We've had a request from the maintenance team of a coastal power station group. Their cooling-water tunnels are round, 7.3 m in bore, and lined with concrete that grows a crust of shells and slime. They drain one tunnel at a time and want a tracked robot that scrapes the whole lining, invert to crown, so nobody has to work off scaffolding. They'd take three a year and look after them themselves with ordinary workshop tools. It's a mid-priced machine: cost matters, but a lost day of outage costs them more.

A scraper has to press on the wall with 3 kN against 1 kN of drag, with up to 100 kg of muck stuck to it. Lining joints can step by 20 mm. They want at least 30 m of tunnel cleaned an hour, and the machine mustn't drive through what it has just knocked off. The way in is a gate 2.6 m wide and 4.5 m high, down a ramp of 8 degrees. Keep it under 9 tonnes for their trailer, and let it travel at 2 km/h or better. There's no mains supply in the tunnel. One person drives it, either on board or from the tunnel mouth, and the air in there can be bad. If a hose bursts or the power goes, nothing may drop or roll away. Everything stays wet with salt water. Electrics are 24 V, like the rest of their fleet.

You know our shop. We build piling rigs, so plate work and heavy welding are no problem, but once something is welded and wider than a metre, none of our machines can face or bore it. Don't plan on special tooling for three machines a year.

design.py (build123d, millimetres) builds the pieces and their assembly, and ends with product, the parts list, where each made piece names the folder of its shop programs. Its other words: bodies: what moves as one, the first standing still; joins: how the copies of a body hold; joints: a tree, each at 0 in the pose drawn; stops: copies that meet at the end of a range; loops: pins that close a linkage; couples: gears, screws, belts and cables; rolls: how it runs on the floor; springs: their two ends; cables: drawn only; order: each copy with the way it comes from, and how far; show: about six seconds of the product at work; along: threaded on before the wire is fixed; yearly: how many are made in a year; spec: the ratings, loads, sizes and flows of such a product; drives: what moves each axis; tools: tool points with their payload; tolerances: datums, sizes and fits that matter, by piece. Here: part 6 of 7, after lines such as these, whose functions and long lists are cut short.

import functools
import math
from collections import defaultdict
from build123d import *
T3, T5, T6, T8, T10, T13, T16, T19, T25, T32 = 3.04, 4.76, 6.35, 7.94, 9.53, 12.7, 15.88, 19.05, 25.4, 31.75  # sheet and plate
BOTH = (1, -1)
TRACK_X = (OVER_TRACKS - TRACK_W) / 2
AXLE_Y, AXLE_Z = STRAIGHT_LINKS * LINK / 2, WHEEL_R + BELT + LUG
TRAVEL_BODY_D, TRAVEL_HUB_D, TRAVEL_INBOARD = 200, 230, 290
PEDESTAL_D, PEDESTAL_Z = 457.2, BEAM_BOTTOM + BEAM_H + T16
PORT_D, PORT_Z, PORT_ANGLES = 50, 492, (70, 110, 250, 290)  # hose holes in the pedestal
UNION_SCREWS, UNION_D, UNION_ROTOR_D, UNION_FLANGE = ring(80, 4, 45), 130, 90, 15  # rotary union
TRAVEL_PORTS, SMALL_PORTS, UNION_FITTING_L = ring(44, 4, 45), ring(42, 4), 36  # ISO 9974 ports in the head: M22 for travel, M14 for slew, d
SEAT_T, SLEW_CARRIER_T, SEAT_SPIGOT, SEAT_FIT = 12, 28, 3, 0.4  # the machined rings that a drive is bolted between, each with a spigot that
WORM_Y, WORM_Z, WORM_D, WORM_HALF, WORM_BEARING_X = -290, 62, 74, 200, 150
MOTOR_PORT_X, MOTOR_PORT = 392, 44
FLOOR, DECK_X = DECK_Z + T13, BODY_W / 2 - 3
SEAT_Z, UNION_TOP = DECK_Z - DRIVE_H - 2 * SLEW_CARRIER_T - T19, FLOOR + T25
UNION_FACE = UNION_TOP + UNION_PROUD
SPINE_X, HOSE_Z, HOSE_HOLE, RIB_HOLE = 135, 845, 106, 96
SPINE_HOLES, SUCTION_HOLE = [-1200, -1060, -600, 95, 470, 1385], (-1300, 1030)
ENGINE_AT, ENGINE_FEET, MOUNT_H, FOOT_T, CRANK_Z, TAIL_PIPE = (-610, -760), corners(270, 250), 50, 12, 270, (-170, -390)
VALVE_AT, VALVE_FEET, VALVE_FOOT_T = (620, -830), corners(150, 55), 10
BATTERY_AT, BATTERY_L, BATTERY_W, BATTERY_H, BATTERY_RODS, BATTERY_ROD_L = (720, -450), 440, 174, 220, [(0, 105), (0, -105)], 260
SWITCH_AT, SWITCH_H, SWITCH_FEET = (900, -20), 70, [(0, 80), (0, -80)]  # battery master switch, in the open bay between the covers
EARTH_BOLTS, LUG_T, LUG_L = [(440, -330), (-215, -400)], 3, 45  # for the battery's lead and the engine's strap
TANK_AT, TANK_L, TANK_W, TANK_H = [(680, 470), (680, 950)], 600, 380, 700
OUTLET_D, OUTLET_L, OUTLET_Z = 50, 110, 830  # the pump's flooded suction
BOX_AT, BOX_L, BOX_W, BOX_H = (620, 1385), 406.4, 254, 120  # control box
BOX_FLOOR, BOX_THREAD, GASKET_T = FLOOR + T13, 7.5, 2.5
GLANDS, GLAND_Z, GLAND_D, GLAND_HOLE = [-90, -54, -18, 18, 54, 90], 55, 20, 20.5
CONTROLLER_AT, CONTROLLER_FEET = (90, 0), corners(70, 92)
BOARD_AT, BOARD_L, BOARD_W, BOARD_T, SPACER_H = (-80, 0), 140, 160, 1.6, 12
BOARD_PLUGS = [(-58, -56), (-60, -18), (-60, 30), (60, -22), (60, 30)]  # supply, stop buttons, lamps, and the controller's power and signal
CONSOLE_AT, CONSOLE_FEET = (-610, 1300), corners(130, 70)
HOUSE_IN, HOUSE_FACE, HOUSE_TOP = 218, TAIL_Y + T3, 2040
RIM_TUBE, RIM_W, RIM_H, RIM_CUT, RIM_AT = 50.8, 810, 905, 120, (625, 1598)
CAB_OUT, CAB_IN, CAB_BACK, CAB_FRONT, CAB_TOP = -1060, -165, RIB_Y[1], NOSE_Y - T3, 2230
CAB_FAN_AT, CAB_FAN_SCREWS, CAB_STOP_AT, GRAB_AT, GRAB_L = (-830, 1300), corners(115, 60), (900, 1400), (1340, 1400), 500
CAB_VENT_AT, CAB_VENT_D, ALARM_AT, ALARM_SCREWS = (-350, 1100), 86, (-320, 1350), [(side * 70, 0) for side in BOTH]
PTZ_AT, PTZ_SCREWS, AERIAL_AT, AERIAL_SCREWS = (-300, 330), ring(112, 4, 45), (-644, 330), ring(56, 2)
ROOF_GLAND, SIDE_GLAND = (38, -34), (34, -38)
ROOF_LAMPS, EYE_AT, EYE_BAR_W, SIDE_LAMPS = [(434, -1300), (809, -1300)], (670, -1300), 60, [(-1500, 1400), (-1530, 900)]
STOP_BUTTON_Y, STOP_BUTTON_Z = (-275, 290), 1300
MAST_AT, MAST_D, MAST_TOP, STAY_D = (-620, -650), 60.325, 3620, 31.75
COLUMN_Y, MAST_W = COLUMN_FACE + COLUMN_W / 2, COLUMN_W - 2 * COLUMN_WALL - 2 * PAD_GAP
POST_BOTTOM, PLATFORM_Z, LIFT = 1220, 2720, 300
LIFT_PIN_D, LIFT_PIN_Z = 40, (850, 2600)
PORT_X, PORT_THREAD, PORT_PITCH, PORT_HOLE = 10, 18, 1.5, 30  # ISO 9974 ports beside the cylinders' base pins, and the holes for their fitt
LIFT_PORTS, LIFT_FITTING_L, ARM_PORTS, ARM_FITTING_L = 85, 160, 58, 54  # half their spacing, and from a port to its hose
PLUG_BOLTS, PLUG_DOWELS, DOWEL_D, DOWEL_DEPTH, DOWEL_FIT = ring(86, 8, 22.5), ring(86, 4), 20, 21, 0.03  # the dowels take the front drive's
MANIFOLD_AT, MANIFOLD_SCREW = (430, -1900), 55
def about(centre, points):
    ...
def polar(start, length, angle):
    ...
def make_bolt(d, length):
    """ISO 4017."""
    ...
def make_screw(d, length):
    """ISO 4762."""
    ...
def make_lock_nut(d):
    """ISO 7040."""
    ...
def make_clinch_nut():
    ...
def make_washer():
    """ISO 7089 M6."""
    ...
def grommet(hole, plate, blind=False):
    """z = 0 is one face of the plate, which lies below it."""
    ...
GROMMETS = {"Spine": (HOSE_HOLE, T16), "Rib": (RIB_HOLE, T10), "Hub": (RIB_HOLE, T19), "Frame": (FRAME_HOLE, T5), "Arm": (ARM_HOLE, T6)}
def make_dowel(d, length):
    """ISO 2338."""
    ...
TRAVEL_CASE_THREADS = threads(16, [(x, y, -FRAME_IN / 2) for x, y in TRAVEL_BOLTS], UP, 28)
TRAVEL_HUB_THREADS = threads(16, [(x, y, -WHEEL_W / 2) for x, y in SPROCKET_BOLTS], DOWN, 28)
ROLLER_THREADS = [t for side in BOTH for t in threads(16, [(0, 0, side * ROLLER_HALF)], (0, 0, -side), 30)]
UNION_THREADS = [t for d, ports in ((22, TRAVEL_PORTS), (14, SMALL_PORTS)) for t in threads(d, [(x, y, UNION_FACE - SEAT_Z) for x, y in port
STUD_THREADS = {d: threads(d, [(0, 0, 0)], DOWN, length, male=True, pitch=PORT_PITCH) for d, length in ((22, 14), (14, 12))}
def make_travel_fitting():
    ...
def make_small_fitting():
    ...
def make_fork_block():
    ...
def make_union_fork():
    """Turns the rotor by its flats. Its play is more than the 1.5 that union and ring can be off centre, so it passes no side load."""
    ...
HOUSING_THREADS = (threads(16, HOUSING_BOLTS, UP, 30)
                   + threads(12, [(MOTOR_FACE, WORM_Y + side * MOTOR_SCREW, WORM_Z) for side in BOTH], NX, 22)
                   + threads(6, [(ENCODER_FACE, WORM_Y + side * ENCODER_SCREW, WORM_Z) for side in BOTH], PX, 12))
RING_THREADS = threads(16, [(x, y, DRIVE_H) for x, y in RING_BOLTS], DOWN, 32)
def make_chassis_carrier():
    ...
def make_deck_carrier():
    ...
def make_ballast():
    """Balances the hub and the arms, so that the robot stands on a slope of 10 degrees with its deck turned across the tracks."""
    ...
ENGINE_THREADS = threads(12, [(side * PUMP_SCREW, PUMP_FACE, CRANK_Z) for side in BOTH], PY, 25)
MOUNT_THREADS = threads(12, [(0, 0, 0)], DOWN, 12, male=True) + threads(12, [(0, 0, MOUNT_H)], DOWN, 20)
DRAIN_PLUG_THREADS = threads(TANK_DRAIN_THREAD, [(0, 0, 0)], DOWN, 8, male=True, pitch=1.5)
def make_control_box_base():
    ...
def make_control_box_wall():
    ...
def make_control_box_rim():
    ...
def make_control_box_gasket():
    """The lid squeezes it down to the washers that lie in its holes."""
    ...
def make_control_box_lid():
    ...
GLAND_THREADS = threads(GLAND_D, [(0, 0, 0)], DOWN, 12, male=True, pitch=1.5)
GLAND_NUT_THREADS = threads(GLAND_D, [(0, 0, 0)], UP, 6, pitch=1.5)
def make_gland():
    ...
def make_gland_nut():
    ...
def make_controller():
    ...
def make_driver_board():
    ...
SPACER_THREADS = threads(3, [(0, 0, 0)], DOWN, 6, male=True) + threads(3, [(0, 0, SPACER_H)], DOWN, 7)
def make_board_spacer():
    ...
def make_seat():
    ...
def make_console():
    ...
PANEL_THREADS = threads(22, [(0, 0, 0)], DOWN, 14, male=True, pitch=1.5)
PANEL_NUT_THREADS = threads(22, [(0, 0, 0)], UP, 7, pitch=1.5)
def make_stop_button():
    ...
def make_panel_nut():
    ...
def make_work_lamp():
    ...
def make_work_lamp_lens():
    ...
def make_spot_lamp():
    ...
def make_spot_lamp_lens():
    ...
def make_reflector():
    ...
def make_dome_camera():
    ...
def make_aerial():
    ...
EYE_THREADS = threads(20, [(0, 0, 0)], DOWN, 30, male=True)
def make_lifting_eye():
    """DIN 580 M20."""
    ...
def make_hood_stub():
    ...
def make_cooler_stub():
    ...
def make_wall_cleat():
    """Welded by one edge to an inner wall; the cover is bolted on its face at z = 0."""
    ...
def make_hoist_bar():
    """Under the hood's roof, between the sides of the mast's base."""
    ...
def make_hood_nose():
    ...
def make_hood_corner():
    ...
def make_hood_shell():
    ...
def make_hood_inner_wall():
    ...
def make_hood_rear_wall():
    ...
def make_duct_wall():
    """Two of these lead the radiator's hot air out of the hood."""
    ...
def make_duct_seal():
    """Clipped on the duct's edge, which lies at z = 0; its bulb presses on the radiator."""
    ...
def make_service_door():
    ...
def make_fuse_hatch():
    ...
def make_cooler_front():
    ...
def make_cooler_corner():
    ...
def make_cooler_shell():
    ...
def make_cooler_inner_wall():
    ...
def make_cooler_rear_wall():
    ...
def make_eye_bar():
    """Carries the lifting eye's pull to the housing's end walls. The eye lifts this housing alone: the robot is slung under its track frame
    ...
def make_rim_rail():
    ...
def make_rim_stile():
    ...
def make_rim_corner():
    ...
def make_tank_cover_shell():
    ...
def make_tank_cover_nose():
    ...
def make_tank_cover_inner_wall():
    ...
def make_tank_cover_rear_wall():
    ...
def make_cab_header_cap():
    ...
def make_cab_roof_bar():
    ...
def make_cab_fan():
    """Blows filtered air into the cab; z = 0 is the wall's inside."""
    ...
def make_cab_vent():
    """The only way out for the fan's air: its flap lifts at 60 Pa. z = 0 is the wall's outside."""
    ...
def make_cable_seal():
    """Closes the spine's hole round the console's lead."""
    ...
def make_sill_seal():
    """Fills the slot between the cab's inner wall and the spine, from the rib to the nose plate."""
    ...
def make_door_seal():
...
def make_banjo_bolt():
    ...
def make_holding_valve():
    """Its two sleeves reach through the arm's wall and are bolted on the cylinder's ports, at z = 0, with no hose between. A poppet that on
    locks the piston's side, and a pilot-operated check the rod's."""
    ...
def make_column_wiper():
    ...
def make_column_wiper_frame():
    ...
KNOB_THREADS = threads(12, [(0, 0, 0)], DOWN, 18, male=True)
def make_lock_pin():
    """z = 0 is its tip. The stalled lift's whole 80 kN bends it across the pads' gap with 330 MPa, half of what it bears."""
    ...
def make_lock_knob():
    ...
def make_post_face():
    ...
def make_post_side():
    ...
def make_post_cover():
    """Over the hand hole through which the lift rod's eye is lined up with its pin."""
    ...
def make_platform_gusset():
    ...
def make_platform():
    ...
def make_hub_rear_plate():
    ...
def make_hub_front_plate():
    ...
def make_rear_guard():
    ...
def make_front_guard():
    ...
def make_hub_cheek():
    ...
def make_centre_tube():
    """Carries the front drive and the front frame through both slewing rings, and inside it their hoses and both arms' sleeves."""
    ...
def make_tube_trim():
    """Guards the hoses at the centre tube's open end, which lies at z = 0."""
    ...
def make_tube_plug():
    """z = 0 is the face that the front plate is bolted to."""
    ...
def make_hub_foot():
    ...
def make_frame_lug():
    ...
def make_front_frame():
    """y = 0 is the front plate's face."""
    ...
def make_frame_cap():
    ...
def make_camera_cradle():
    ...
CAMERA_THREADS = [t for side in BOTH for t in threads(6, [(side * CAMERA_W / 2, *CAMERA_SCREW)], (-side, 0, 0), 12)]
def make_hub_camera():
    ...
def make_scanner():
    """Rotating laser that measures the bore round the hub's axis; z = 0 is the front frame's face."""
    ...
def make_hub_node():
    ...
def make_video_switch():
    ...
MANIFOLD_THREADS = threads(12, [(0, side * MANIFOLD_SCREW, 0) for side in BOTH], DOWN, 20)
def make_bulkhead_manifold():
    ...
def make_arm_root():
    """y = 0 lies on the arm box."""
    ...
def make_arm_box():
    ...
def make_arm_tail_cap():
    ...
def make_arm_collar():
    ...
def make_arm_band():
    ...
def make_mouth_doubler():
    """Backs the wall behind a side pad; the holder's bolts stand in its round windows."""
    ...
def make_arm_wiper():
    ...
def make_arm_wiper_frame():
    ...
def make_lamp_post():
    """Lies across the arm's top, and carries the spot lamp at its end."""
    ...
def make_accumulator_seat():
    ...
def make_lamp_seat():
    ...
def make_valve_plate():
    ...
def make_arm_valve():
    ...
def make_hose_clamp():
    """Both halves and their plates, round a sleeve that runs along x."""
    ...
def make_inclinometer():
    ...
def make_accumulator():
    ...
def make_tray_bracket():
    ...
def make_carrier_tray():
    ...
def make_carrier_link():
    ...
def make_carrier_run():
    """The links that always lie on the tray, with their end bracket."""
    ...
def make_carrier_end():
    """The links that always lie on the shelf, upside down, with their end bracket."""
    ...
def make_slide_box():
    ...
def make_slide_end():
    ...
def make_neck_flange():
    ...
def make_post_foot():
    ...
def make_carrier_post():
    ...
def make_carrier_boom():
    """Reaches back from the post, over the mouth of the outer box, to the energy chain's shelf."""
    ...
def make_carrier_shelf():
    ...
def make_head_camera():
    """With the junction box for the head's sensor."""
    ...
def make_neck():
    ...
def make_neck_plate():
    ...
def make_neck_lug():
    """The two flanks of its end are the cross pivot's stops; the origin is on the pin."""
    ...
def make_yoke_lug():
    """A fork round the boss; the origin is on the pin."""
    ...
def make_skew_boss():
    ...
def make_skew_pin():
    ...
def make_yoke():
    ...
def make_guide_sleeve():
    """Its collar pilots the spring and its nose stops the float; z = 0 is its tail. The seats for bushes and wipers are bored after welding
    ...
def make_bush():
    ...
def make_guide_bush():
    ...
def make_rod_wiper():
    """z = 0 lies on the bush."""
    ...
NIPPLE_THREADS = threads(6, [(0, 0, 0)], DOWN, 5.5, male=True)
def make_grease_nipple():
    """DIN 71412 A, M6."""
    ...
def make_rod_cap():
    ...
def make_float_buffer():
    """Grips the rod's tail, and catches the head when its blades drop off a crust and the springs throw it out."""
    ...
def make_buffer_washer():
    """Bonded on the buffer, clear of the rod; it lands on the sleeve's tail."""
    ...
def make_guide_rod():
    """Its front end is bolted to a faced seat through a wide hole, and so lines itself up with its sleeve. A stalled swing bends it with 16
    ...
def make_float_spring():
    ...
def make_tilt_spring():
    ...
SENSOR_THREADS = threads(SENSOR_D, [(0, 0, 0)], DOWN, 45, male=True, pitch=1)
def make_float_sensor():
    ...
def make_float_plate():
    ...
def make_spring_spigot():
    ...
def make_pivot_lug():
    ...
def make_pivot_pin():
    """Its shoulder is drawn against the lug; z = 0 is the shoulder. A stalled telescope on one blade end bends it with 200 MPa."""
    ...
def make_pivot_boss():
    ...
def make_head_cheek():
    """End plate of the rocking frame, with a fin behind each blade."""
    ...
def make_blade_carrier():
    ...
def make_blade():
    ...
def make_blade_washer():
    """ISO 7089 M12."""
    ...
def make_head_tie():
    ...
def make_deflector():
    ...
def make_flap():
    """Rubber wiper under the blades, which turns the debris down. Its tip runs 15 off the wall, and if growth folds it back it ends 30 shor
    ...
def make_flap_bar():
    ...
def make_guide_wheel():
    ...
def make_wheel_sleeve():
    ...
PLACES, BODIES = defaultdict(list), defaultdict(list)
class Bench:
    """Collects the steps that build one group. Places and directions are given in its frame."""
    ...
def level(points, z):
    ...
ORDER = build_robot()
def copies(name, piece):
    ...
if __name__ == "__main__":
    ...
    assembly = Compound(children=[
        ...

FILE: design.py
        *copies("Control box base", make_control_box_base()),  # Control box base
        *copies("Control box wall", make_control_box_wall()),  # Control box wall
        *copies("Control box rim", make_control_box_rim()),  # Control box rim
        *copies("Gland", make_gland()),  # Gland
        *copies("Gland nut", make_gland_nut()),  # Gland nut
        *copies("Controller", make_controller()),  # Controller
        *copies("Screw M6x10", make_screw(6, 10)),  # Screw M6x10
        *copies("Board spacer", make_board_spacer()),  # Board spacer
        *copies("Driver board", make_driver_board()),  # Driver board
        *copies("Screw M3x6", make_screw(3, 6)),  # Screw M3x6
        *copies("Control box gasket", make_control_box_gasket()),  # Control box gasket
        *copies("Washer", make_washer()),  # Washer
        *copies("Control box lid", make_control_box_lid()),  # Control box lid
        *copies("Screw M6x12", make_screw(6, 12)),  # Screw M6x12
        *copies("Bolt M10x25", make_bolt(10, 25)),  # Bolt M10x25
        *copies("Seat", make_seat()),  # Seat
        *copies("Console", make_console()),  # Console
        *copies("Hood shell", make_hood_shell()),  # Hood shell
        *copies("Hood rear wall", make_hood_rear_wall()),  # Hood rear wall
        *copies("Hood inner wall", make_hood_inner_wall()),  # Hood inner wall
        *copies("Duct wall", make_duct_wall()),  # Duct wall
        *copies("Duct seal", make_duct_seal()),  # Duct seal
        *copies("Hood nose", make_hood_nose()),  # Hood nose
        *copies("Hood corner", make_hood_corner()),  # Hood corner
        *copies("Clinch nut", make_clinch_nut()),  # Clinch nut
        *copies("Service door", make_service_door()),  # Service door
        *copies("Spot lamp", make_spot_lamp()),  # Spot lamp
        *copies("Spot lamp lens", make_spot_lamp_lens()),  # Spot lamp lens
        *copies("Lock nut M6", make_lock_nut(6)),  # Lock nut M6
        *copies("Stop button", make_stop_button()),  # Stop button
        *copies("Panel nut", make_panel_nut()),  # Panel nut
        *copies("Mast base", make_mast_base()),  # Mast base
        *copies("Mast pole", make_mast_pole()),  # Mast pole
        *copies("Mast collar", make_mast_collar()),  # Mast collar
        *copies("Mast stay", make_mast_stay()),  # Mast stay
        *copies("Mast head", make_mast_head()),  # Mast head
        *copies("Radio box", make_radio_box()),  # Radio box
        *copies("Radio lid", make_radio_lid()),  # Radio lid
        *copies("Bolt M8x16", make_bolt(8, 16)),  # Bolt M8x16
        *copies("Bolt M8x20", make_bolt(8, 20)),  # Bolt M8x20
        *copies("Cooler shell", make_cooler_shell()),  # Cooler shell
        *copies("Cooler rear wall", make_cooler_rear_wall()),  # Cooler rear wall
        *copies("Cooler inner wall", make_cooler_inner_wall()),  # Cooler inner wall
        *copies("Cooler front", make_cooler_front()),  # Cooler front
        *copies("Cooler corner", make_cooler_corner()),  # Cooler corner
        *copies("Eye bar", make_eye_bar()),  # Eye bar
        *copies("Rim corner", make_rim_corner()),  # Rim corner
        *copies("Rim stile", make_rim_stile()),  # Rim stile
        *copies("Rim rail", make_rim_rail()),  # Rim rail
        *copies("Work lamp", make_work_lamp()),  # Work lamp
        *copies("Work lamp lens", make_work_lamp_lens()),  # Work lamp lens
        *copies("Lifting eye", make_lifting_eye()),  # Lifting eye
        *copies("Bolt M8x12", make_bolt(8, 12)),  # Bolt M8x12
        *copies("Tank cover shell", make_tank_cover_shell()),  # Tank cover shell
        *copies("Tank cover rear wall", make_tank_cover_rear_wall()),  # Tank cover rear wall
        *copies("Tank cover inner wall", make_tank_cover_inner_wall()),  # Tank cover inner wall
        *copies("Tank cover nose", make_tank_cover_nose()),  # Tank cover nose
        *copies("Fuse hatch", make_fuse_hatch()),  # Fuse hatch
        *copies("Cab outer wall", make_cab_outer_wall()),  # Cab outer wall
        *copies("Cab rear wall", make_cab_rear_wall()),  # Cab rear wall
        *copies("Cab inner wall", make_cab_inner_wall()),  # Cab inner wall
        *copies("Cab front", make_cab_front()),  # Cab front
        *copies("Cab roof", make_cab_roof()),  # Cab roof
        *copies("Grab handle", make_grab_handle()),  # Grab handle
        *copies("Cab door", make_cab_door()),  # Cab door
        *copies("Hinge base", make_hinge_base()),  # Hinge base
        *copies("Hinge leaf", make_hinge_leaf()),  # Hinge leaf
        *copies("Latch body", make_latch_body()),  # Latch body
        *copies("Latch handle", make_latch_handle()),  # Latch handle
        *copies("Latch cam", make_latch_cam()),  # Latch cam
        *copies("Side glass", make_side_glass()),  # Side glass
        *copies("Rear glass", make_rear_glass()),  # Rear glass
        *copies("Dome camera", make_dome_camera()),  # Dome camera
        *copies("Screw M6x20", make_screw(6, 20)),  # Screw M6x20
        *copies("Aerial", make_aerial()),  # Aerial
        *copies("Cab fan", make_cab_fan()),  # Cab fan
        *copies("Windscreen", make_windscreen()),  # Windscreen
        *copies("Ballast", make_ballast()),  # Ballast
        *copies("Bolt M16x170", make_bolt(16, 170)),  # Bolt M16x170
        *copies("Reflector", make_reflector()),  # Reflector
        *copies("Post face", make_post_face()),  # Post face
        *copies("Post side", make_post_side()),  # Post side
        *copies("Platform", make_platform()),  # Platform
        *copies("Platform gusset", make_platform_gusset()),  # Platform gusset
        *copies("Hub rear plate", make_hub_rear_plate()),  # Hub rear plate
        *copies("Hub cheek", make_hub_cheek()),  # Hub cheek
        *copies("Centre tube", make_centre_tube()),  # Centre tube
        *copies("Tube plug", make_tube_plug()),  # Tube plug
        *copies("Rear guard", make_rear_guard()),  # Rear guard
        *copies("Pad pocket", make_pad_pocket()),  # Pad pocket
        *copies("Pad shim", make_pad_shim()),  # Pad shim
        *copies("Wear pad", make_wear_pad()),  # Wear pad
        *copies("Tube trim", make_tube_trim()),  # Tube trim
        *copies("Hub grommet", grommet(*GROMMETS["Hub"])),  # Hub grommet

        *copies("Hub node", make_hub_node()),  # Hub node
        *copies("Video switch", make_video_switch()),  # Video switch
        *copies("Bulkhead manifold", make_bulkhead_manifold()),  # Bulkhead manifold
        *copies("Screw M12x35", make_screw(12, 35)),  # Screw M12x35
        *copies("Lift rod pin", make_lift_rod_pin()),  # Lift rod pin
        *copies("Pad holder", make_pad_holder()),  # Pad holder
        *copies("Column wiper", make_column_wiper()),  # Column wiper
        *copies("Wiper spacer", make_wiper_spacer()),  # Wiper spacer
        *copies("Column wiper frame", make_column_wiper_frame()),  # Column wiper frame
        *copies("Arm box", make_arm_box()),  # Arm box
        *copies("Arm tail cap", make_arm_tail_cap()),  # Arm tail cap
        *copies("Arm root", make_arm_root()),  # Arm root
        *copies("Arm collar", make_arm_collar()),  # Arm collar
        *copies("Mouth doubler", make_mouth_doubler()),  # Mouth doubler
        *copies("Valve plate", make_valve_plate()),  # Valve plate
        *copies("Lamp post", make_lamp_post()),  # Lamp post
        *copies("Accumulator seat", make_accumulator_seat()),  # Accumulator seat
        *copies("Lamp seat", make_lamp_seat()),  # Lamp seat
        *copies("Tray bracket", make_tray_bracket()),  # Tray bracket
        *copies("Carrier tray", make_carrier_tray()),  # Carrier tray
        *copies("Arm grommet", grommet(*GROMMETS["Arm"])),  # Arm grommet
        *copies("Arm barrel", make_arm_barrel()),  # Arm barrel
        *copies("Arm gland", make_arm_gland()),  # Arm gland
        *copies("Arm piston", make_arm_piston()),  # Arm piston
        *copies("Arm rod", make_arm_rod()),  # Arm rod
        *copies("Arm base pin", make_arm_base_pin()),  # Arm base pin
        *copies("Slide box", make_slide_box()),  # Slide box
        *copies("Slide end", make_slide_end()),  # Slide end
        *copies("Arm wiper", make_arm_wiper()),  # Arm wiper
        *copies("Arm wiper frame", make_arm_wiper_frame()),  # Arm wiper frame
        *copies("Arm rod pin", make_arm_rod_pin()),  # Arm rod pin
        *copies("Post foot", make_post_foot()),  # Post foot
        *copies("Carrier post", make_carrier_post()),  # Carrier post
        *copies("Carrier shelf", make_carrier_shelf()),  # Carrier shelf
        *copies("Head camera", make_head_camera()),  # Head camera
        *copies("Accumulator", make_accumulator()),  # Accumulator
        *copies("Arm valve", make_arm_valve()),  # Arm valve
        *copies("Inclinometer", make_inclinometer()),  # Inclinometer
        *copies("Hose clamp", make_hose_clamp()),  # Hose clamp
        *copies("Screw M6x80", make_screw(6, 80)),  # Screw M6x80
        *copies("Carrier run", make_carrier_run()),  # Carrier run
        *copies("Carrier link", make_carrier_link()),  # Carrier link
        *copies("Carrier end", make_carrier_end()),  # Carrier end
        *copies("Hub front plate", make_hub_front_plate()),  # Hub front plate
        *copies("Hub foot", make_hub_foot()),  # Hub foot
        *copies("Front guard", make_front_guard()),  # Front guard
        *copies("Frame lug", make_frame_lug()),  # Frame lug
        *copies("Front frame", make_front_frame()),  # Front frame
        *copies("Frame cap", make_frame_cap()),  # Frame cap
        *copies("Camera cradle", make_camera_cradle()),  # Camera cradle
        *copies("Hub camera", make_hub_camera()),  # Hub camera
        *copies("Scanner", make_scanner()),  # Scanner
        *copies("Frame grommet", grommet(*GROMMETS["Frame"])),  # Frame grommet
        *copies("Hub dowel", make_dowel(DOWEL_D, 40)),  # Hub dowel
        *copies("Neck flange", make_neck_flange()),  # Neck flange
        *copies("Neck", make_neck()),  # Neck
        *copies("Neck plate", make_neck_plate()),  # Neck plate
        *copies("Neck lug", make_neck_lug()),  # Neck lug
        *copies("Spring spigot", make_spring_spigot()),  # Spring spigot
        *copies("Tilt spring", make_tilt_spring()),  # Tilt spring
        *copies("Yoke", make_yoke()),  # Yoke
        *copies("Yoke lug", make_yoke_lug()),  # Yoke lug
        *copies("Skew boss", make_skew_boss()),  # Skew boss
        *copies("Guide sleeve", make_guide_sleeve()),  # Guide sleeve
        *copies("Guide bush", make_guide_bush()),  # Guide bush
        *copies("Rod wiper", make_rod_wiper()),  # Rod wiper
        *copies("Grease nipple", make_grease_nipple()),  # Grease nipple
        *copies("Bush", make_bush()),  # Bush
        *copies("Float sensor", make_float_sensor()),  # Float sensor
        *copies("Skew pin", make_skew_pin()),  # Skew pin
        *copies("Float plate", make_float_plate()),  # Float plate
        *copies("Pivot lug", make_pivot_lug()),  # Pivot lug
        *copies("Guide rod", make_guide_rod()),  # Guide rod
        *copies("Bolt M20x45", make_bolt(20, 45)),  # Bolt M20x45
        *copies("Blade carrier", make_blade_carrier()),  # Blade carrier
        *copies("Head cheek", make_head_cheek()),  # Head cheek
        *copies("Deflector", make_deflector()),  # Deflector
        *copies("Head tie", make_head_tie()),  # Head tie
        *copies("Pivot boss", make_pivot_boss()),  # Pivot boss
        *copies("Blade", make_blade()),  # Blade
        *copies("Blade washer", make_blade_washer()),  # Blade washer
        *copies("Bolt M12x35", make_bolt(12, 35)),  # Bolt M12x35
        *copies("Lock nut M12", make_lock_nut(12)),  # Lock nut M12
        *copies("Wheel sleeve", make_wheel_sleeve()),  # Wheel sleeve
        *copies("Guide wheel", make_guide_wheel()),  # Guide wheel
        *copies("Bolt M12x70", make_bolt(12, 70)),  # Bolt M12x70
        *copies("Flap", make_flap()),  # Flap
        *copies("Flap bar", make_flap_bar()),  # Flap bar
        *copies("Bolt M8x30", make_bolt(8, 30)),  # Bolt M8x30
        *copies("Pivot pin", make_pivot_pin()),  # Pivot pin
        *copies("Screw M16x25", make_screw(16, 25)),  # Screw M16x25
        *copies("Float spring", make_float_spring()),  # Float spring
        *copies("Rod cap", make_rod_cap()),  # Rod cap
        *copies("Float buffer", make_float_buffer()),  # Float buffer
        *copies("Buffer washer", make_buffer_washer()),  # Buffer washer
        *copies("Chassis carrier", make_chassis_carrier()),  # Chassis carrier
        *copies("Deck carrier", make_deck_carrier()),  # Deck carrier
        *copies("Fork block", make_fork_block()),  # Fork block
        *copies("Union fork", make_union_fork()),  # Union fork
        *copies("Travel fitting", make_travel_fitting()),  # Travel fitting
        *copies("Small fitting", make_small_fitting()),  # Small fitting
        *copies("Cab header cap", make_cab_header_cap()),  # Cab header cap
        *copies("Cab roof bar", make_cab_roof_bar()),  # Cab roof bar
        *copies("Cable seal", make_cable_seal()),  # Cable seal
        *copies("Sill seal", make_sill_seal()),  # Sill seal
        *copies("Door seal", make_door_seal()),  # Door seal
        *copies("Cab vent", make_cab_vent()),  # Cab vent
        *copies("Gas alarm", make_gas_alarm()),  # Gas alarm
        *copies("Lock pin", make_lock_pin()),  # Lock pin
        *copies("Lock knob", make_lock_knob()),  # Lock knob
        *copies("Post cover", make_post_cover()),  # Post cover
        *copies("Arm band", make_arm_band()),  # Arm band
        *copies("Holding valve", make_holding_valve()),  # Holding valve
        *copies("Banjo bolt", make_banjo_bolt()),  # Banjo bolt
        *copies("Carrier boom", make_carrier_boom()),  # Carrier boom
        *copies("Hood stub", make_hood_stub()),  # Hood stub
        *copies("Cooler stub", make_cooler_stub()),  # Cooler stub
        *copies("Wall cleat", make_wall_cleat()),  # Wall cleat
        *copies("Hoist bar", make_hoist_bar()),  # Hoist bar
        *copies("Arm plug", grommet(*GROMMETS["Arm"], blind=True)),  # Arm plug
        *copies("Bolt M16x70", make_bolt(16, 70)),  # Bolt M16x70
        *copies("Bolt M10x40", make_bolt(10, 40)),  # Bolt M10x40
        *copies("Screw M8x25", make_screw(8, 25)),  # Screw M8x25
    ])


# ================================================================ product
BLUE, YELLOW, OCHRE, PALE, GREY = "#1d2638 paint", "#d9b040 paint", "#96803f paint", "#d9d6c6 paint", "#7d807c paint"
S355, S235 = "structural steel S355", "mild steel S235"


def made(material, finish, names):
    return {name: {"folder": name.lower().replace(" ", "_"), "material": material, "finish": finish} for name in names.split(", ")}


def bought(what, finish, kg=None, material="steel", **more):
    return {"bought": what, "finish": finish, "material": material, **({"grams": round(kg * 1000)} if kg else {}), **more}


SLEWING_DRIVE, ORBIT_MOTOR = "enclosed slewing drive 540, worm gearbox 102:1, 15 kN m, 18 kN m peak", "hydraulic orbit motor 200 cm3, SAE A, with counterbalance valve"
TRAVEL_DRIVE = "hydraulic travel motor 40 cm3, two-speed, with brake and planetary gearbox 50:1"
IDLER, ROLLER, UNION = "front idler with recoil spring and grease tensioner", "sealed track roller 130", "hydraulic rotary union, 8 ways, with slip ring"
LIFT_CYLINDER, ARM_CYLINDER = "hydraulic cylinder 80/50 x 600 with holding valve and stroke sensor", "hydraulic cylinder 63/40 x 1000 with stroke sensor"
COOLER, RADIO = "oil cooler 15 kW with hydraulic fan", "outdoor radio and video link 24 V 30 W, IP67"
ENGINE, PUMP = "diesel engine power pack 45 kW with radiator, particle filter, run solenoid 24 V 1 A and alternator 24 V 80 A", "load-sensing piston pump 45 cm3, 25 MPa, SAE B, with pilot pump"
CARRIER = "energy chain 90 x 60, pitch 88, with end brackets"
HINGE, LATCH = "bolt-on check hinge 100 with a stop and a detent of 20 N m at 100 degrees", "quarter-turn latch M22 with detent, and a lever on both sides"
WORK_LAMP, SPOT_LAMP = "LED work lamp 24 V 27 W, IP67", "LED spot lamp 24 V 10 W, IP67"

# Steel is painted after welding, with its fits, threads, screw holes, running and clamped faces masked, save the pads' tracks on the slides and the post, which the stroke bares to the salt; salt water asks for 0.3, and three passes of the line lay 0.36
# Cut edges are broken before painting: on the doors, the fuse hatch, the cooler's rear wall, the floors and the platform by a chamfer mill, elsewhere with a hand grinder as the seams are dressed
# The bolts of drives, sprockets, rollers, ballast and guide rods are class 10.9, the others 8.8; each screw in a tapped hole is set with threadlocker
PIECES = {
    **made(S355, BLUE, "Cross beam, Centre plate, Centre web, Motor brace, Pedestal, Slew seat, Track frame inner, Track frame outer, Track frame roof, Track bulkhead, Grease cover, "
                       "Middle floor, Tail floor, Nose floor, Spine web, Left rail, Right rail, Tail rail, Rail cap, Deck rib, Lashing eye, Nose plate, Union fork, Fork block, Union collar, "
                       "Chassis carrier, Deck carrier, Hood stub, Cooler stub, Cab roof bar, Cab header cap, Arm band, Carrier boom, "
                       "Housing seat, Ring seat, Step bracket, Step tread, Cab outer post, Cab inner post, Cab header, Cab runner, Pad pocket, Pad holder, Accumulator seat, Lamp seat, Mouth doubler, "
                       "Column front, Column back, Column side, Column lip, Column wiper frame, Post face, Post side, Platform, Platform gusset, Hub rear plate, "
                       "Hub front plate, Hub cheek, Centre tube, Tube plug, Hub foot, Frame lug, Frame cap, Arm box, Arm root, Arm tail cap, Arm collar, "
                       "Arm wiper frame, Valve plate, Lamp post, Tray bracket, Carrier tray, Slide box, Slide end, Post foot, Carrier post, Carrier shelf"),
    **made(S235, BLUE, "Ballast, Rear guard, Front guard, Front frame, Cooler front, Cooler inner wall, Cab outer wall, Cab rear wall, Cab inner wall, Cab front, Cab door, "
                       "Post cover, Battery tray, Battery bar, Tank base, Tank wall, Tank outlet wall, Tank baffle, Tank top"),
    **made(S235, OCHRE, "Hood shell, Hood rear wall, Hood inner wall, Hood nose, Hood corner, Service door, Cooler shell, Cooler rear wall, Cooler corner, Tank cover shell, "
                        "Tank cover rear wall, Tank cover inner wall, Tank cover nose, Fuse hatch, Cab roof, Duct wall, Eye bar, Hoist bar, Wall cleat"),
    **made(S235, YELLOW, "Blade carrier, Deflector, Head tie"),
    **made(S355, YELLOW, "Neck flange, Neck, Neck plate, Neck lug, Yoke, Yoke lug, Skew boss, Guide sleeve, Float plate, Pivot lug, Head cheek, Pivot boss, Spring spigot"),
    **made(S235, PALE, "Mast base, Mast pole, Mast collar, Mast stay, Mast head, Camera cradle, Lock boss"),
    **made(S235, GREY, "Rim rail, Rim stile, Rim corner, Control box base, Control box wall, Control box rim, Control box lid"),
    **made(S235, "black paint", "Flap bar"),
    **made("alloy steel 42CrMo4", "zinc steel", "Lift base pin, Lift rod pin, Arm base pin, Arm rod pin, Skew pin, Lock pin"),
    **made("alloy steel 42CrMo4", "chrome", "Guide rod, Pivot pin"),
    **made("stainless steel 316", "stainless steel", "Pin cap, Rod cap, Buffer washer, Wheel sleeve, Pad shim, Roller shim, Wiper spacer"),
    **made("phosphor bronze", "bronze", "Bush, Guide bush"),
    **made("wear steel 450 HB", "black paint", "Blade"),
    **made("spring steel", "black paint", "Float spring, Tilt spring"),
    **made("acetal (POM)", "white plastic", "Wear pad"),
    **made("rubber NBR", "black rubber", "Arm wiper, Column wiper, Flap"),
    **made("foam", "black rubber", "Control box gasket"),
    **made("FR4", "green", "Driver board"),
    **{name: {"bought": f"{standard} {name.split()[-1]}", "finish": "zinc steel"} for name in PLACES
       for kind, standard in (("Bolt M", "ISO4017"), ("Screw M", "ISO4762"), ("Lock nut M", "ISO7040")) if name.startswith(kind)},
    "Lock knob": bought("mushroom knob 36 with stud M12", "black plastic", 0.05, "PA6", threads=KNOB_THREADS),
    "Clinch nut": {"bought": "CLINCH M6"},
    "Washer": {"bought": "ISO7089 M6"},
    "Blade washer": {"bought": "ISO7089 M12"},
    "Hub dowel": {"bought": f"ISO2338 {DOWEL_D}x40"},
    **{f"{kind} grommet": bought(f"rubber grommet for a hole of {hole} in {plate:.0f} plate", "black rubber", None, "rubber NBR") for kind, (hole, plate) in GROMMETS.items()},
    **{f"{kind} plug": bought(f"blind rubber grommet for a hole of {GROMMETS[kind][0]}", "black rubber", None, "rubber NBR") for kind in ("Rib", "Spine", "Arm")},
    "Union seal": bought("V-ring face seal for a shaft of 125", "black rubber", None, "rubber NBR"),
    "Travel fitting": bought("straight hydraulic fitting M22 x 1.5", "zinc steel", 0.13, threads=STUD_THREADS[22]),
    "Small fitting": bought("straight hydraulic fitting M14 x 1.5", "zinc steel", 0.06, threads=STUD_THREADS[14]),
    "Rod wiper": bought("press-in rod wiper 40 x 50 x 7", "black rubber", None, "rubber NBR"),
    "Float buffer": bought("hollow polyurethane buffer 80 x 60 for a rod of 40, 80 Shore A", "black rubber", None, "rubber PU"),
    "Duct seal": bought("clip-on bulb seal for 3 sheet", "black rubber", None, "rubber EPDM"),
    "Grease nipple": bought("grease nipple DIN 71412 A M6", "zinc steel", threads=NIPPLE_THREADS),
    "Hose clamp": bought("hose clamp DIN 3015 for 44, with base and cover plates", "black plastic", 0.15, "PP"),
    "Lift fitting": bought("long straight hydraulic fitting M18 x 1.5", "zinc steel", 0.4, threads=FITTING_THREADS),
    "Banjo bolt": bought("long hydraulic banjo bolt M18 x 1.5 with sealing rings", "zinc steel", 0.15, threads=FITTING_THREADS),
    "Holding valve": bought("cylinder lock valve: normally closed poppet 24 V 0.5 A, hose-burst check, pilot-operated check and relief at 5 MPa", "zinc steel", 3.5),
    "Suction valve": bought("weld-end ball valve DN50", "steel", 2.2),
    "Drain plug": bought("drain plug DIN 908 M16 x 1.5 with sealing ring", "zinc steel", threads=DRAIN_PLUG_THREADS),
    "Tank lid": bought("tank cleaning cover 200 with gasket", "aluminium", 0.9, "aluminium"),
    "Grab handle": bought("weld-on grab handle 500, tube 25", BLUE, 0.9),
    "Cab fan": bought("cab filter fan 24 V 40 W, 100 m3/h at 100 Pa, with particle and carbon filter", "#2a2c30 plastic", 2.5, "PP"),
    "Cab vent": bought("snap-in rubber overpressure flap for a hole of 86, 60 Pa", "black rubber", None, "rubber NBR"),
    "Cable seal": bought("membrane grommet for a hole of 106 and a cable of 10", "black rubber", None, "rubber NBR"),
    "Sill seal": bought("closed-cell EPDM foam strip 16 x 30", "black rubber", 0.1, "foam"),
    "Door seal": bought("self-adhesive closed-cell EPDM foam strip 15 x 4.5", "black rubber", 0.05, "foam"),
    "Gas alarm": bought("cab monitor for carbon monoxide, nitrogen dioxide, oxygen, hydrogen sulphide and pressure, 24 V 3 W", "#2a2c30 plastic", 0.5, "ABS"),
    "Hose bush": bought("rubber bush 50 x 44 x 25", "black rubber", None, "rubber NBR"),
    "Tube trim": bought("clip-on rubber edge trim for 13 plate", "black rubber", None, "rubber EPDM"),
    "Battery rod": {"bought": f"ROD M8x{BATTERY_ROD_L}"},
    "Encoder magnet": {"bought": "MAGNET 6x3"},
    "Track": bought("rubber track 400 x 90 x 64 with steel cores", "black rubber", 210, "rubber"),
    "Sprocket": bought("track sprocket, 18 teeth, pitch 90", "black paint", 34),
    "Travel motor": bought(TRAVEL_DRIVE, "black paint", 50, threads=TRAVEL_CASE_THREADS),
    "Travel hub": bought(TRAVEL_DRIVE, "black paint", 40, threads=TRAVEL_HUB_THREADS),
    "Idler wheel": bought(IDLER, "black paint", 38),
    "Idler yoke": bought(IDLER, "black paint", 36),
    "Track tensioner": bought(IDLER, "black paint", 30),
    "Roller shaft": bought(ROLLER, "steel", 2.5, threads=ROLLER_THREADS),
    "Roller shell": bought(ROLLER, "black paint", 10),
    "Union body": bought(UNION, "black paint", 14),
    "Union rotor": bought(UNION, "steel", 16, threads=UNION_THREADS),
    "Drive housing": bought(SLEWING_DRIVE, BLUE, 62, "cast iron", threads=HOUSING_THREADS),
    "Drive ring": bought(SLEWING_DRIVE, "black paint", 48, threads=RING_THREADS),
    "Drive worm": bought(SLEWING_DRIVE, "steel", 8),
    "Drive balls": bought(SLEWING_DRIVE, "steel", 2),
    "Drive seal": bought(SLEWING_DRIVE, "black rubber", 0.2, "rubber NBR"),
    "Worm bearing": bought(SLEWING_DRIVE, "steel", 0.5),
    "Orbit motor": bought(ORBIT_MOTOR, "black paint", 8, "cast iron"),
    "Orbit motor shaft": bought(ORBIT_MOTOR, "steel", 1.5),
    "Encoder": bought("absolute multi-turn magnetic encoder 24 V 1 W, CANopen, IP67", "aluminium", 0.4, "aluminium"),
    **{f"{kind} {part}": bought(what, finish, kg) for kind, what, masses in (("Lift", LIFT_CYLINDER, (2, 2, 26)), ("Arm", ARM_CYLINDER, (1.2, 1, 17.5)))
       for (part, finish), kg in zip((("gland", "steel"), ("piston", "steel"), ("rod", "chrome")), masses)},
    "Lift barrel": bought(LIFT_CYLINDER, "black paint", 24, threads=port_threads(LIFT_RAM, LIFT_PORTS)),
    "Arm barrel": bought(ARM_CYLINDER, "black paint", 17, threads=port_threads(ARM_RAM, ARM_PORTS)),
    "Engine": bought(ENGINE, GREY, 280, "cast iron", threads=ENGINE_THREADS),
    "Flywheel": bought(ENGINE, "steel", 50),
    "Engine mount": bought("rubber engine mount 75 x 50, M12", "black rubber", 0.5, "rubber", threads=MOUNT_THREADS),
    "Pump": bought(PUMP, "black paint", 24, "cast iron"),
    "Pump shaft": bought(PUMP, "steel", 4),
    "Cooler frame": bought(COOLER, "#9a9c98 paint", 32, "aluminium"),
    "Cooler core": bought(COOLER, "#3c3f40 paint", 24, "aluminium"),
    "Valve bank": bought("load-sensing proportional valve bank, 5 sections, 24 V 1 A coils, with a pressure limit on each section and a pilot dump valve", "black paint", 24, "cast iron"),
    "Arm valve": bought("proportional reducing-relieving valve block 24 V 1 A with pressure sensor and an accumulator dump that opens without inlet pressure", "zinc steel", 4),
    "Accumulator": bought("piston accumulator 1 l, 25 MPa", BLUE, 9),
    "Bulkhead manifold": bought("multi-way hose bulkhead, G1/2", GREY, 6, threads=MANIFOLD_THREADS),
    "Filler": bought("tank filler with breather, strainer, dipstick and gasket", "black plastic", 0.4, "PA6"),
    "Tank filter": bought("tank-top filter with dip tube, clogging gauge and gasket", "aluminium", 2.5, "aluminium"),
    "Battery": bought("AGM starter battery 24 V 70 Ah", "black plastic", 42, "PP"),
    "Master switch": bought("battery master switch 24 V 250 A with fuses of 200 A and 40 A, IP67", "red plastic", 0.8, "PA6"),
    "Cable lug": bought("cable lug 35 mm2, M10", "tin", 0.02, "copper"),
    "Controller": bought("mobile machine safety controller 24 V 10 W, CAN, with Ethernet switch and tilt sensor, IP67", "aluminium", 1.3, "aluminium"),
    "Hub node": bought("CAN input and output module 24 V 15 A, IP67", "black plastic", 0.7, "PA6"),
    "Video switch": bought("Ethernet switch, 8 ports, 24 V 3 W, IP67", "black plastic", 0.6, "PA6"),
    "Gland": bought("cable gland M20 x 1.5, IP68", "black plastic", 0.02, "PA6", threads=GLAND_THREADS),
    "Gland nut": bought("lock nut M20 x 1.5", "black plastic", 0.004, "PA6", threads=GLAND_NUT_THREADS),
    "Board spacer": bought("hexagon spacer M3 x 12, male and female", "brass", 0.003, "brass", threads=SPACER_THREADS),
    "Stop button": bought("emergency stop button, two channels, 24 V 3 A, IP67", "red plastic", 0.06, "PA6", threads=PANEL_THREADS),
    "Panel nut": bought("lock nut M22 x 1.5", "black plastic", 0.005, "PA6", threads=PANEL_NUT_THREADS),
    "Seat": bought("operator's seat on its pedestal", "#2a2c30 plastic", 30, "PP"),
    "Console": bought("joystick console with display, reset key and Ethernet switch, 24 V 15 W", "#2a2c30 plastic", 16, "ABS"),
    "Rear glass": bought("toughened glass 670 x 460 x 5", "clear", None, "glass"),
    "Side glass": bought("toughened glass 940 x 560 x 5", "clear", None, "glass"),
    "Windscreen": bought("toughened glass 730 x 680 x 5", "clear", None, "glass"),
    "Hinge base": bought(HINGE, BLUE, 0.3),
    "Hinge leaf": bought(HINGE, BLUE, 0.2),
    "Latch body": bought(LATCH, "black paint", 0.06, "zinc", threads=PANEL_THREADS),
    "Latch handle": bought(LATCH, "black paint", 0.25, "zinc", threads=LATCH_THREADS),
    "Latch cam": bought(LATCH, "zinc steel", 0.12),
    "Work lamp": bought(WORK_LAMP, "black paint", 0.6, "aluminium"),
    "Work lamp lens": bought(WORK_LAMP, "white plastic", 0.08, "PC"),
    "Spot lamp": bought(SPOT_LAMP, "black paint", 0.3, "aluminium"),
    "Spot lamp lens": bought(SPOT_LAMP, "white plastic", 0.03, "PC"),
    "Reflector": bought("self-adhesive round reflector 44", "white plastic", 0.01, "acrylic"),
    "Dome camera": bought("pan and tilt camera 24 V 30 W, IP67", "white paint", 7, "aluminium"),
    "Aerial": bought("roof aerial for the remote control", "white plastic", 0.5, "ASA"),
    "Radio box": bought(RADIO, "#d6d2ac paint", 7, "aluminium", threads=RADIO_THREADS),
    "Radio lid": bought(RADIO, PALE, 2, "aluminium"),
    "Lifting eye": bought("lifting eye bolt DIN 580 M20", "zinc steel", 0.45, threads=EYE_THREADS),
    "Hub camera": bought("camera 24 V 5 W with oxygen, hydrogen sulphide and methane sensor, IP67", "#55584f paint", 1.2, "aluminium", threads=CAMERA_THREADS),
    "Scanner": bought("laser profile scanner 24 V 8 W, IP67", "#c9cba6 paint", 1.1, "aluminium"),
    "Head camera": bought("camera 24 V 5 W with junction box, IP67", PALE, 1.2, "aluminium"),
    "Inclinometer": bought("boom angle sensor with CAN junction, 24 V 2 W, IP67", "#3c4250 paint", 1.2, "aluminium"),
    "Float sensor": bought("ultrasonic distance sensor M18 x 1, 24 V 1 W, IP67", "stainless steel", 0.06, "stainless steel", threads=SENSOR_THREADS),
    **{name: bought(CARRIER, "#777b7d plastic", kg, "PA6") for name, kg in (("Carrier run", 1.9), ("Carrier link", 0.15), ("Carrier end", 0.35))},
    "Guide wheel": bought("polyurethane guide wheel 80 x 36 with plain bearing", "#5a4a28 plastic", 0.35, "TPU"),
}


# ================================================================ hoses and cables
CHASSIS, DECK, HUB = (Bench("ways", body) for body in ("chassis", "slew", "lift"))


def run(bench, *points):
    return bench, [Vector(p) for p in points]


def cable(d, *runs, finish="black rubber"):
    """Each run is clipped to one body, with its corners bent at 3.2 diameters; from one run to the next the cable hangs free."""
    through = []
    for bench, points in runs:
        ways = [(b - a).normalized() for a, b in zip(points, points[1:])]
        marks = [(points[0], ways[0])]
        for corner, a, b in zip(points[1:], ways, ways[1:]):
            back = 3.2 * d * math.tan(math.radians(a.get_angle(b) / 2))
            marks += [(corner - a * back, a), (corner + b * back, b)]
        through += [[bench.body, bench.point(p), bench.way(way)] for p, way in [*marks, (points[-1], ways[-1])]]
    return {"d": d, "finish": finish, "through": through}


def undercarriage_ways():
    """From the rotary union through the pedestal to the travel motors, the slew motor and its encoder. The drain and two-speed lines are tied to the travel hoses."""
    def port(angle, dz):
        return [(*polar((0, 0), r, angle), PORT_Z + dz) for r in (UNION_D / 2, PEDESTAL_D / 2 + 90)]

    end, worm_z = TRACK_X - TRAVEL_INBOARD, SEAT_Z + T19 + SLEW_CARRIER_T + WORM_Z
    ways = [cable(12, run(CHASSIS, *port(PORT_ANGLES[1], k * 8), (-MOTOR_PORT_X, 440 + k * 10, PORT_Z), (-MOTOR_PORT_X, 440 + k * 10, worm_z + k * 18),
                           (-MOTOR_PORT_X, MOTOR_PORT - WORM_Y, worm_z + k * 18))) for k in BOTH]
    ways.append(cable(6, run(CHASSIS, *port(PORT_ANGLES[0], 0), (340, -WORM_Y, PORT_Z), (340, -WORM_Y, worm_z), (279, -WORM_Y, worm_z))))
    for side, angle in zip(BOTH, PORT_ANGLES[:1:-1]):
        ways += [cable(20, run(CHASSIS, *port(angle, k * 11), (side * 40, -1050, 640 + k * 25), (side * (110 - k * 20), -1200, 520), (side * (230 - k * 20), -1150, AXLE_Z + k * 30),
                               (side * 270, -AXLE_Y, AXLE_Z + k * 30), (side * end, -AXLE_Y, AXLE_Z + k * 30)), finish="grey rubber") for k in BOTH]
    return ways


def union_hoses():
    """From the union's head through the spine to the deck's valve bank: both travel motors, the slew, and the drain and two-speed lines."""
    def hose(d, port, over, lane, *end):
        (x, y), (across, z) = port, (SPINE_HOLES[2] + lane[0], HOSE_Z + lane[1])
        return cable(d, run(DECK, (x, y, UNION_FACE + UNION_FITTING_L), (x, y, over), (1.3 * x, -130, over), (lane[0], across, z), (300, across, z), *end))

    def work_port(section, side, over):
        x, y = VALVE_AT[0] + 48 * section, VALVE_AT[1] + 30 * side
        return (x, y, over), (x, y, FLOOR + 150)

    inlet = VALVE_AT[0] - 128
    return [hose(20, TRAVEL_PORTS[0], 955, (24, 0), *work_port(-2, 1, 1040)), hose(20, TRAVEL_PORTS[3], 930, (2, 30), *work_port(1, 1, 1120)),
            hose(20, TRAVEL_PORTS[1], 955, (-22, 26), *work_port(1, -1, 1180)), hose(20, TRAVEL_PORTS[2], 930, (-34, 0), *work_port(-2, -1, 1060)),
            hose(12, SMALL_PORTS[1], 945, (30, -22), (480, -640, 1000), *work_port(2, 1, 1020)), hose(12, SMALL_PORTS[3], 905, (12, -28), (480, -660, 1060), (770, -740, 1080), *work_port(2, -1, 1080)),
            *[hose(8, SMALL_PORTS[k], 890, lane, (inlet - 60, VALVE_AT[1] + 45, z), (inlet, VALVE_AT[1] + 45, z)) for k, lane, z in ((0, (-14, 0), 845), (2, (-26, -22), 820))]]


def deck_hoses():
    """Tank, pump, valve bank, cooler and back; fuel; and the bank's lines to the cooler's fan, the lift cylinder and the hub."""
    hole, tank, port, pump = SPINE_HOLES, FLOOR + TANK_H + 85, FLOOR + 150, FLOOR + CRANK_Z
    lift, (mx, my) = (COLUMN_Y + port_face(LIFT_RAM) + LIFT_FITTING_L, LIFT_PIN_Z[0] + PORT_X), MANIFOLD_AT
    return [
        # suction, flooded and of 50 bore for 0.8 m/s; pressure; the pump's case drain; and the load signal and pilot supply
        cable(60, run(DECK, (TANK_AT[0][0] - TANK_L / 2 - OUTLET_L, hole[4], OUTLET_Z), (-70, hole[4], OUTLET_Z), (-70, 180, OUTLET_Z + 90), (-70, -100, SUCTION_HOLE[1]), (80, -500, SUCTION_HOLE[1]),
                      (80, *SUCTION_HOLE), (-555, *SUCTION_HOLE))),
        cable(25, run(DECK, (-610, -1290, pump - 85), (-610, -1290, 865), (-300, hole[0], 865), (850, hole[0], 865), (850, -830, 820), (748, -830, 820))),
        cable(12, run(DECK, (-555, -1260, pump + 50), (-300, -1260, pump + 50), (-300, hole[1] - 30, 828), (-118, hole[1] - 30, 828), (-118, 250, 800), (-118, hole[4] + 28, 872), (215, hole[4] + 28, 872),
                      (300, 560, 950), (300, 560, tank - 12), (835, 560, tank - 12), (835, 505, tank - 12))),
        *[cable(8, run(DECK, start, (-400, start[1], start[2]), (-280, hole[0] + dy, 862), (850 - dy, hole[0] + dy, 862), (850 - dy, -830 - dy, 850), (748, -830 - dy, 850)))
          for start, dy in (((-580, -1300, pump + 110), 26), ((-570, -1415, pump), -26))],
        # the return, through the cooler and the filter
        cable(22, run(DECK, (716, -830, port - 20), (716, -830, 995), (830, -940, 995), (716, -1355, 995), (716, -1355, 1080))),
        cable(25, run(DECK, (400, -1295, 1920), (400, -1080, 1920), (270, -380, HOSE_Z), (270, 280, HOSE_Z), (270, 280, tank), (850, 280, tank), (850, 432, tank))),
        # fuel, to the engine and back
        *[cable(10, run(DECK, (472, 950 + k * 7, tank), (340 + k * 7, 950 + k * 7, tank), (340 + k * 7, 950 + k * 7, 900), (340 + k * 7, 330, 900), (375 + k * 7, 215, 872), (375 + k * 7, hole[3] + k * 7, 872),
                        (-390 - k * 7, hole[3] + k * 7, 872), (-390 - k * 7, -236 - k * 7, 872), (-280 + k * 7, -236 - k * 7, 890),
                        (-280 + k * 7, -236 - k * 7, 1100 + k * 20), (-280 + k * 7, -530, 1100 + k * 20), (-460, -530, 1100 + k * 20))) for k in BOTH],
        # both ports of the fan's motor and of the lift cylinder
        *[cable(16, run(DECK, (620, -830 + k * 30, port), (620, -830 + k * 30, 1500 + k * 20), (620, -1105, 1500 + k * 20))) for k in BOTH],
        *[cable(14, run(DECK, (572, -830 + k * 30, port), (572, -830 + k * 30, 1000 + k * 20), (440 - k * 9, -1000, 1000 + k * 20), (440 - k * 9, -1100, 822), (440 - k * 9, hole[0] + k * 9, 822),
                        (-k * LIFT_PORTS, hole[0] + k * 9, 822), (-k * LIFT_PORTS, -1290, lift[1]), (-k * LIFT_PORTS, *lift))) for k in BOTH],
        # pressure, return and wires to the hub; from the spine on, the sleeve lies loose and gives the lift its slack
        cable(50, run(DECK, (492, -830, 830), (375, -830, 830), (265, hole[1], 850), (-20, hole[1], 850), (10, -1330, 1650), (240, -1290, 2230), (240, -1610, 2230), (240, -1640, 2060)),
              run(HUB, (mx, my, PLATFORM_Z - 190), (mx, my, PLATFORM_Z - 150))),
        # tied to it, the load signal and the pilot supply of the hub's bank; a shuttle valve in the deck's bank gives the pump the higher signal
        cable(20, run(DECK, (492, -870, 815), (400, -870, 815), (290, hole[1] - 20, 815), (-60, hole[1] - 20, 815), (-30, -1330, 1660), (202, -1290, 2240), (202, -1610, 2230), (202, -1640, 2060)),
              run(HUB, (mx - 36, my, PLATFORM_Z - 190), (mx - 36, my, PLATFORM_Z - 150)))]


def board_plug(k):
    """A lead comes down onto that plug of the driver board."""
    x, y = about(BOX_AT, about(BOARD_AT, BOARD_PLUGS))[k]
    return [(x, y, BOX_FLOOR + SPACER_H + 10), (x, y, BOX_FLOOR + GLAND_Z + 5)]

def gland(k, up=0):
    """From the driver board or the controller, out through a gland and into the spine."""
    y, z, x = BOX_AT[1] + GLANDS[k], BOX_FLOOR + GLAND_Z + up, BOX_AT[0] - BOX_L / 2
    inside = board_plug(k) if k < 3 else [(BOX_AT[0] + CONTROLLER_AT[0] - 70, BOX_AT[1] + GLANDS[k] / 2, z)]
    return [*inside, (x + 25, y, z), (x - 80, y, z), (SPINE_X + 70, SPINE_HOLES[5] + GLANDS[k] / 3, z)]


def roof_lamp(x, y):
    return [(x, y, HOUSE_TOP - 60), (x, y, HOUSE_TOP + 45), (x - 12, y + 12, HOUSE_TOP + 68)]


def side_lamp(y, z):
    return [(60 - DECK_X, y, z), (-DECK_X - 30, y, z), (-DECK_X - 45, y - 8, z + 18)]


def deck_cables():
    hole, post, lane = SPINE_HOLES, FLOOR + BATTERY_H + 18, [SPINE_HOLES[5] + y / 3 for y in GLANDS]
    z, plug = BOX_FLOOR + GLAND_Z, (BOX_AT[0] + CONTROLLER_AT[0] - 70, BOX_AT[1] - 30)
    (x0, y0), (x1, y1) = about(ROOF_GLAND, ROOF_LAMPS)
    (y3, z3), (y2, z2) = about(SIDE_GLAND, SIDE_LAMPS)
    stop, switch, lugs = DECK_X + T3 - 45, FLOOR + SWITCH_H, level(about((0, LUG_L), EARTH_BOLTS), FLOOR + 8)
    (sx, sy), seat = SWITCH_AT, (CAB_IN + 45, *CAB_STOP_AT)
    return [
        # battery, master switch, starter and alternator; the battery's and the engine's straps to the deck; and the driver board's two-core supply
        cable(12, run(DECK, (890, -405, post), (890, -405, 1110), (375, -290, 1110), (375, -290, 825), (375, -100, 825), (sx - 35, sy - 45, 930), (sx - 35, sy - 45, switch)), finish="red plastic"),
        cable(12, run(DECK, (sx - 35, sy + 45, switch), (sx - 35, sy + 45, 930), (450, hole[3] + 30, 825), (-270, hole[3] + 30, 825), (-270, -400, 825), (-250, -800, 1053), (-370, -800, 1053)), finish="red plastic"),
        cable(8, run(DECK, (-340, -640, 1233), (-290, -640, 1233), (-290, -850, 1053), (-370, -850, 1053)), finish="red plastic"),
        cable(12, run(DECK, (550, -405, post), (550, -405, 1070), (lugs[0][0], -230, 1070), (lugs[0][0], -230, FLOOR + 8), lugs[0])),
        cable(12, run(DECK, lugs[1], (lugs[1][0], -300, FLOOR + 8), (lugs[1][0], -300, 1030), (-330, -490, 1030), (-460, -490, 1030))),
        cable(6, run(DECK, (sx - 55, sy - 30, FLOOR + 50), (405, sy - 60, FLOOR + 50), (405, -260, 830), (405, -260, 1040), (600, -380, 1040), (600, -405, 992), (559, -405, 992))),
        cable(10, run(DECK, *gland(0), (110, lane[0], z), (110, 540, 795), (110, 400, 785), (105, 220, 812), (105, hole[3], 812), (300, hole[3], 812), (450, sy, 790), (sx - 55, sy, 790)), finish="red plastic"),
        # the stop buttons in series, the cab's first; then lamps; then the controller's lines
        cable(6, run(DECK, *gland(1), (95, lane[1], z), (-50, seat[1] + 4, 1000), (-50, seat[1] + 4, seat[2]), (seat[0], seat[1] + 4, seat[2]))),
        cable(6, run(DECK, (seat[0], seat[1] - 4, seat[2]), (-50, seat[1] - 4, seat[2]), (-50, seat[1] - 4, 1000), (95, 600, 900), (95, 300, 900), (95, hole[3] + 15, 842), (200, hole[3] + 15, 842), (240, hole[3] + 15, 815), (400, hole[3] + 15, 815), (400, 220, 815),
                     (1010, 220, 815), (1010, 290, STOP_BUTTON_Z), (stop, 290, STOP_BUTTON_Z))),
        cable(6, run(DECK, (stop, 284, STOP_BUTTON_Z), (1000, 284, STOP_BUTTON_Z), (1000, 205, 835), (410, 205, 835), (410, hole[3] - 20, 860), (-390, hole[3] - 20, 860), (-390, -230, HOSE_Z),
                     (-980, -230, HOSE_Z), (-980, STOP_BUTTON_Y[0], STOP_BUTTON_Z), (-stop, STOP_BUTTON_Y[0], STOP_BUTTON_Z))),
        cable(6, run(DECK, *gland(2, 3.2), (80, lane[2], z + 5), (80, -450, 900), (110, hole[1] + 38, 870), (260, hole[1] + 38, 870), (260, -1000, 1850), (x0, -1150, 1980), *roof_lamp(x0 - 3.2, y0))),
        cable(6, run(DECK, *roof_lamp(x0 + 3.2, y0)[::-1], (RIM_AT[0], y0 + 60, HOUSE_TOP - 60), *roof_lamp(x1, y1))),
        cable(6, run(DECK, *gland(2, -3.2), (-20, lane[2], z - 5), (-20, 450, 905), (-15, 140, 900), (-80, 60, 885), (-80, -700, 900), (-25, hole[1] + 25, 880), (-230, hole[1] + 25, 880), (-230, -1480, 800), (-900, -1480, 800), *side_lamp(y2, z2 - 3.2))),
        cable(6, run(DECK, *side_lamp(y2, z2 + 3.2)[::-1], *side_lamp(y3, z3))),
        cable(12, run(DECK, *gland(3), (60, lane[3], z), (68, 300, 900), (68, hole[2] + 28, 872), (440, hole[2] + 28, 872), (524, -640, FLOOR + 70), (524, -705, FLOOR + 70))),
        cable(10, run(DECK, *gland(4), (60, lane[4], z), (-60, hole[5], HOSE_Z), (-420, hole[5], HOSE_Z), (-610, lane[4] + 20, 900), (-610, CONSOLE_AT[1] + 50, 900))),
        cable(8, run(DECK, *gland(5), (-110, lane[5], z), (-110, hole[2] - 20, 875), (-230, hole[2] - 20, 875), (-230, MAST_AT[1], 1800), (*MAST_AT, 1800), (*MAST_AT, MAST_TOP))),
        cable(12, run(DECK, *board_plug(3), (*plug, z + 5))),
        cable(6, run(DECK, *board_plug(4), (plug[0], plug[1] + 60, z + 5))),
        cable(6, run(DECK, (CONSOLE_AT[0] - 60, CONSOLE_AT[1] + 30, 1100), (CAB_FAN_AT[0], CONSOLE_AT[1] + 30, 1100), (CAB_FAN_AT[0], CAB_FRONT - 50, 1100), (CAB_FAN_AT[0], CAB_FRONT - 50, CAB_FAN_AT[1] - 75))),
        cable(6, run(DECK, (CONSOLE_AT[0] + 60, CONSOLE_AT[1] + 30, 1100), (ALARM_AT[0], CONSOLE_AT[1] + 30, 1100), (ALARM_AT[0], CAB_FRONT - 20, 1100), (ALARM_AT[0], CAB_FRONT - 20, ALARM_AT[1] - 45))),
        *[cable(6, run(DECK, (-550, CONSOLE_AT[1] - 20 * k, 900), (-260 - 12 * k, CONSOLE_AT[1] - 20 * k, 930), (-260 - 12 * k, 270 + 15 * k, 930),
                       (-260 - 12 * k, 270 + 15 * k, CAB_TOP - 50), (*at, CAB_TOP - 50), (*at, CAB_TOP + T5)))
          for k, at in enumerate((PTZ_AT, AERIAL_AT))],
        cable(6, run(DECK, (572, -705, FLOOR + 70), (572, -630, FLOOR + 70), (300, hole[2], HOSE_Z), (-260, hole[2], HOSE_Z), (-260, -600, 1400), (-480, -600, 1400))),
        cable(6, run(DECK, (620, -705, FLOOR + 70), (620, hole[2] - 10, FLOOR + 70), (40, hole[2] - 10, 815), (0, -130, 925), (0, 0, 925), (0, 0, UNION_FACE))),
        cable(6, run(DECK, (620, -955, FLOOR + 70), (620, hole[0] + 27, 838), (26, hole[0] + 27, 838), (26, -1350, 825), (10, COLUMN_Y + port_face(LIFT_RAM), 840)))]


FEED_PORTS = {"left": 0, "right": -48}  # the telescopes' sections of the hub's valve bank
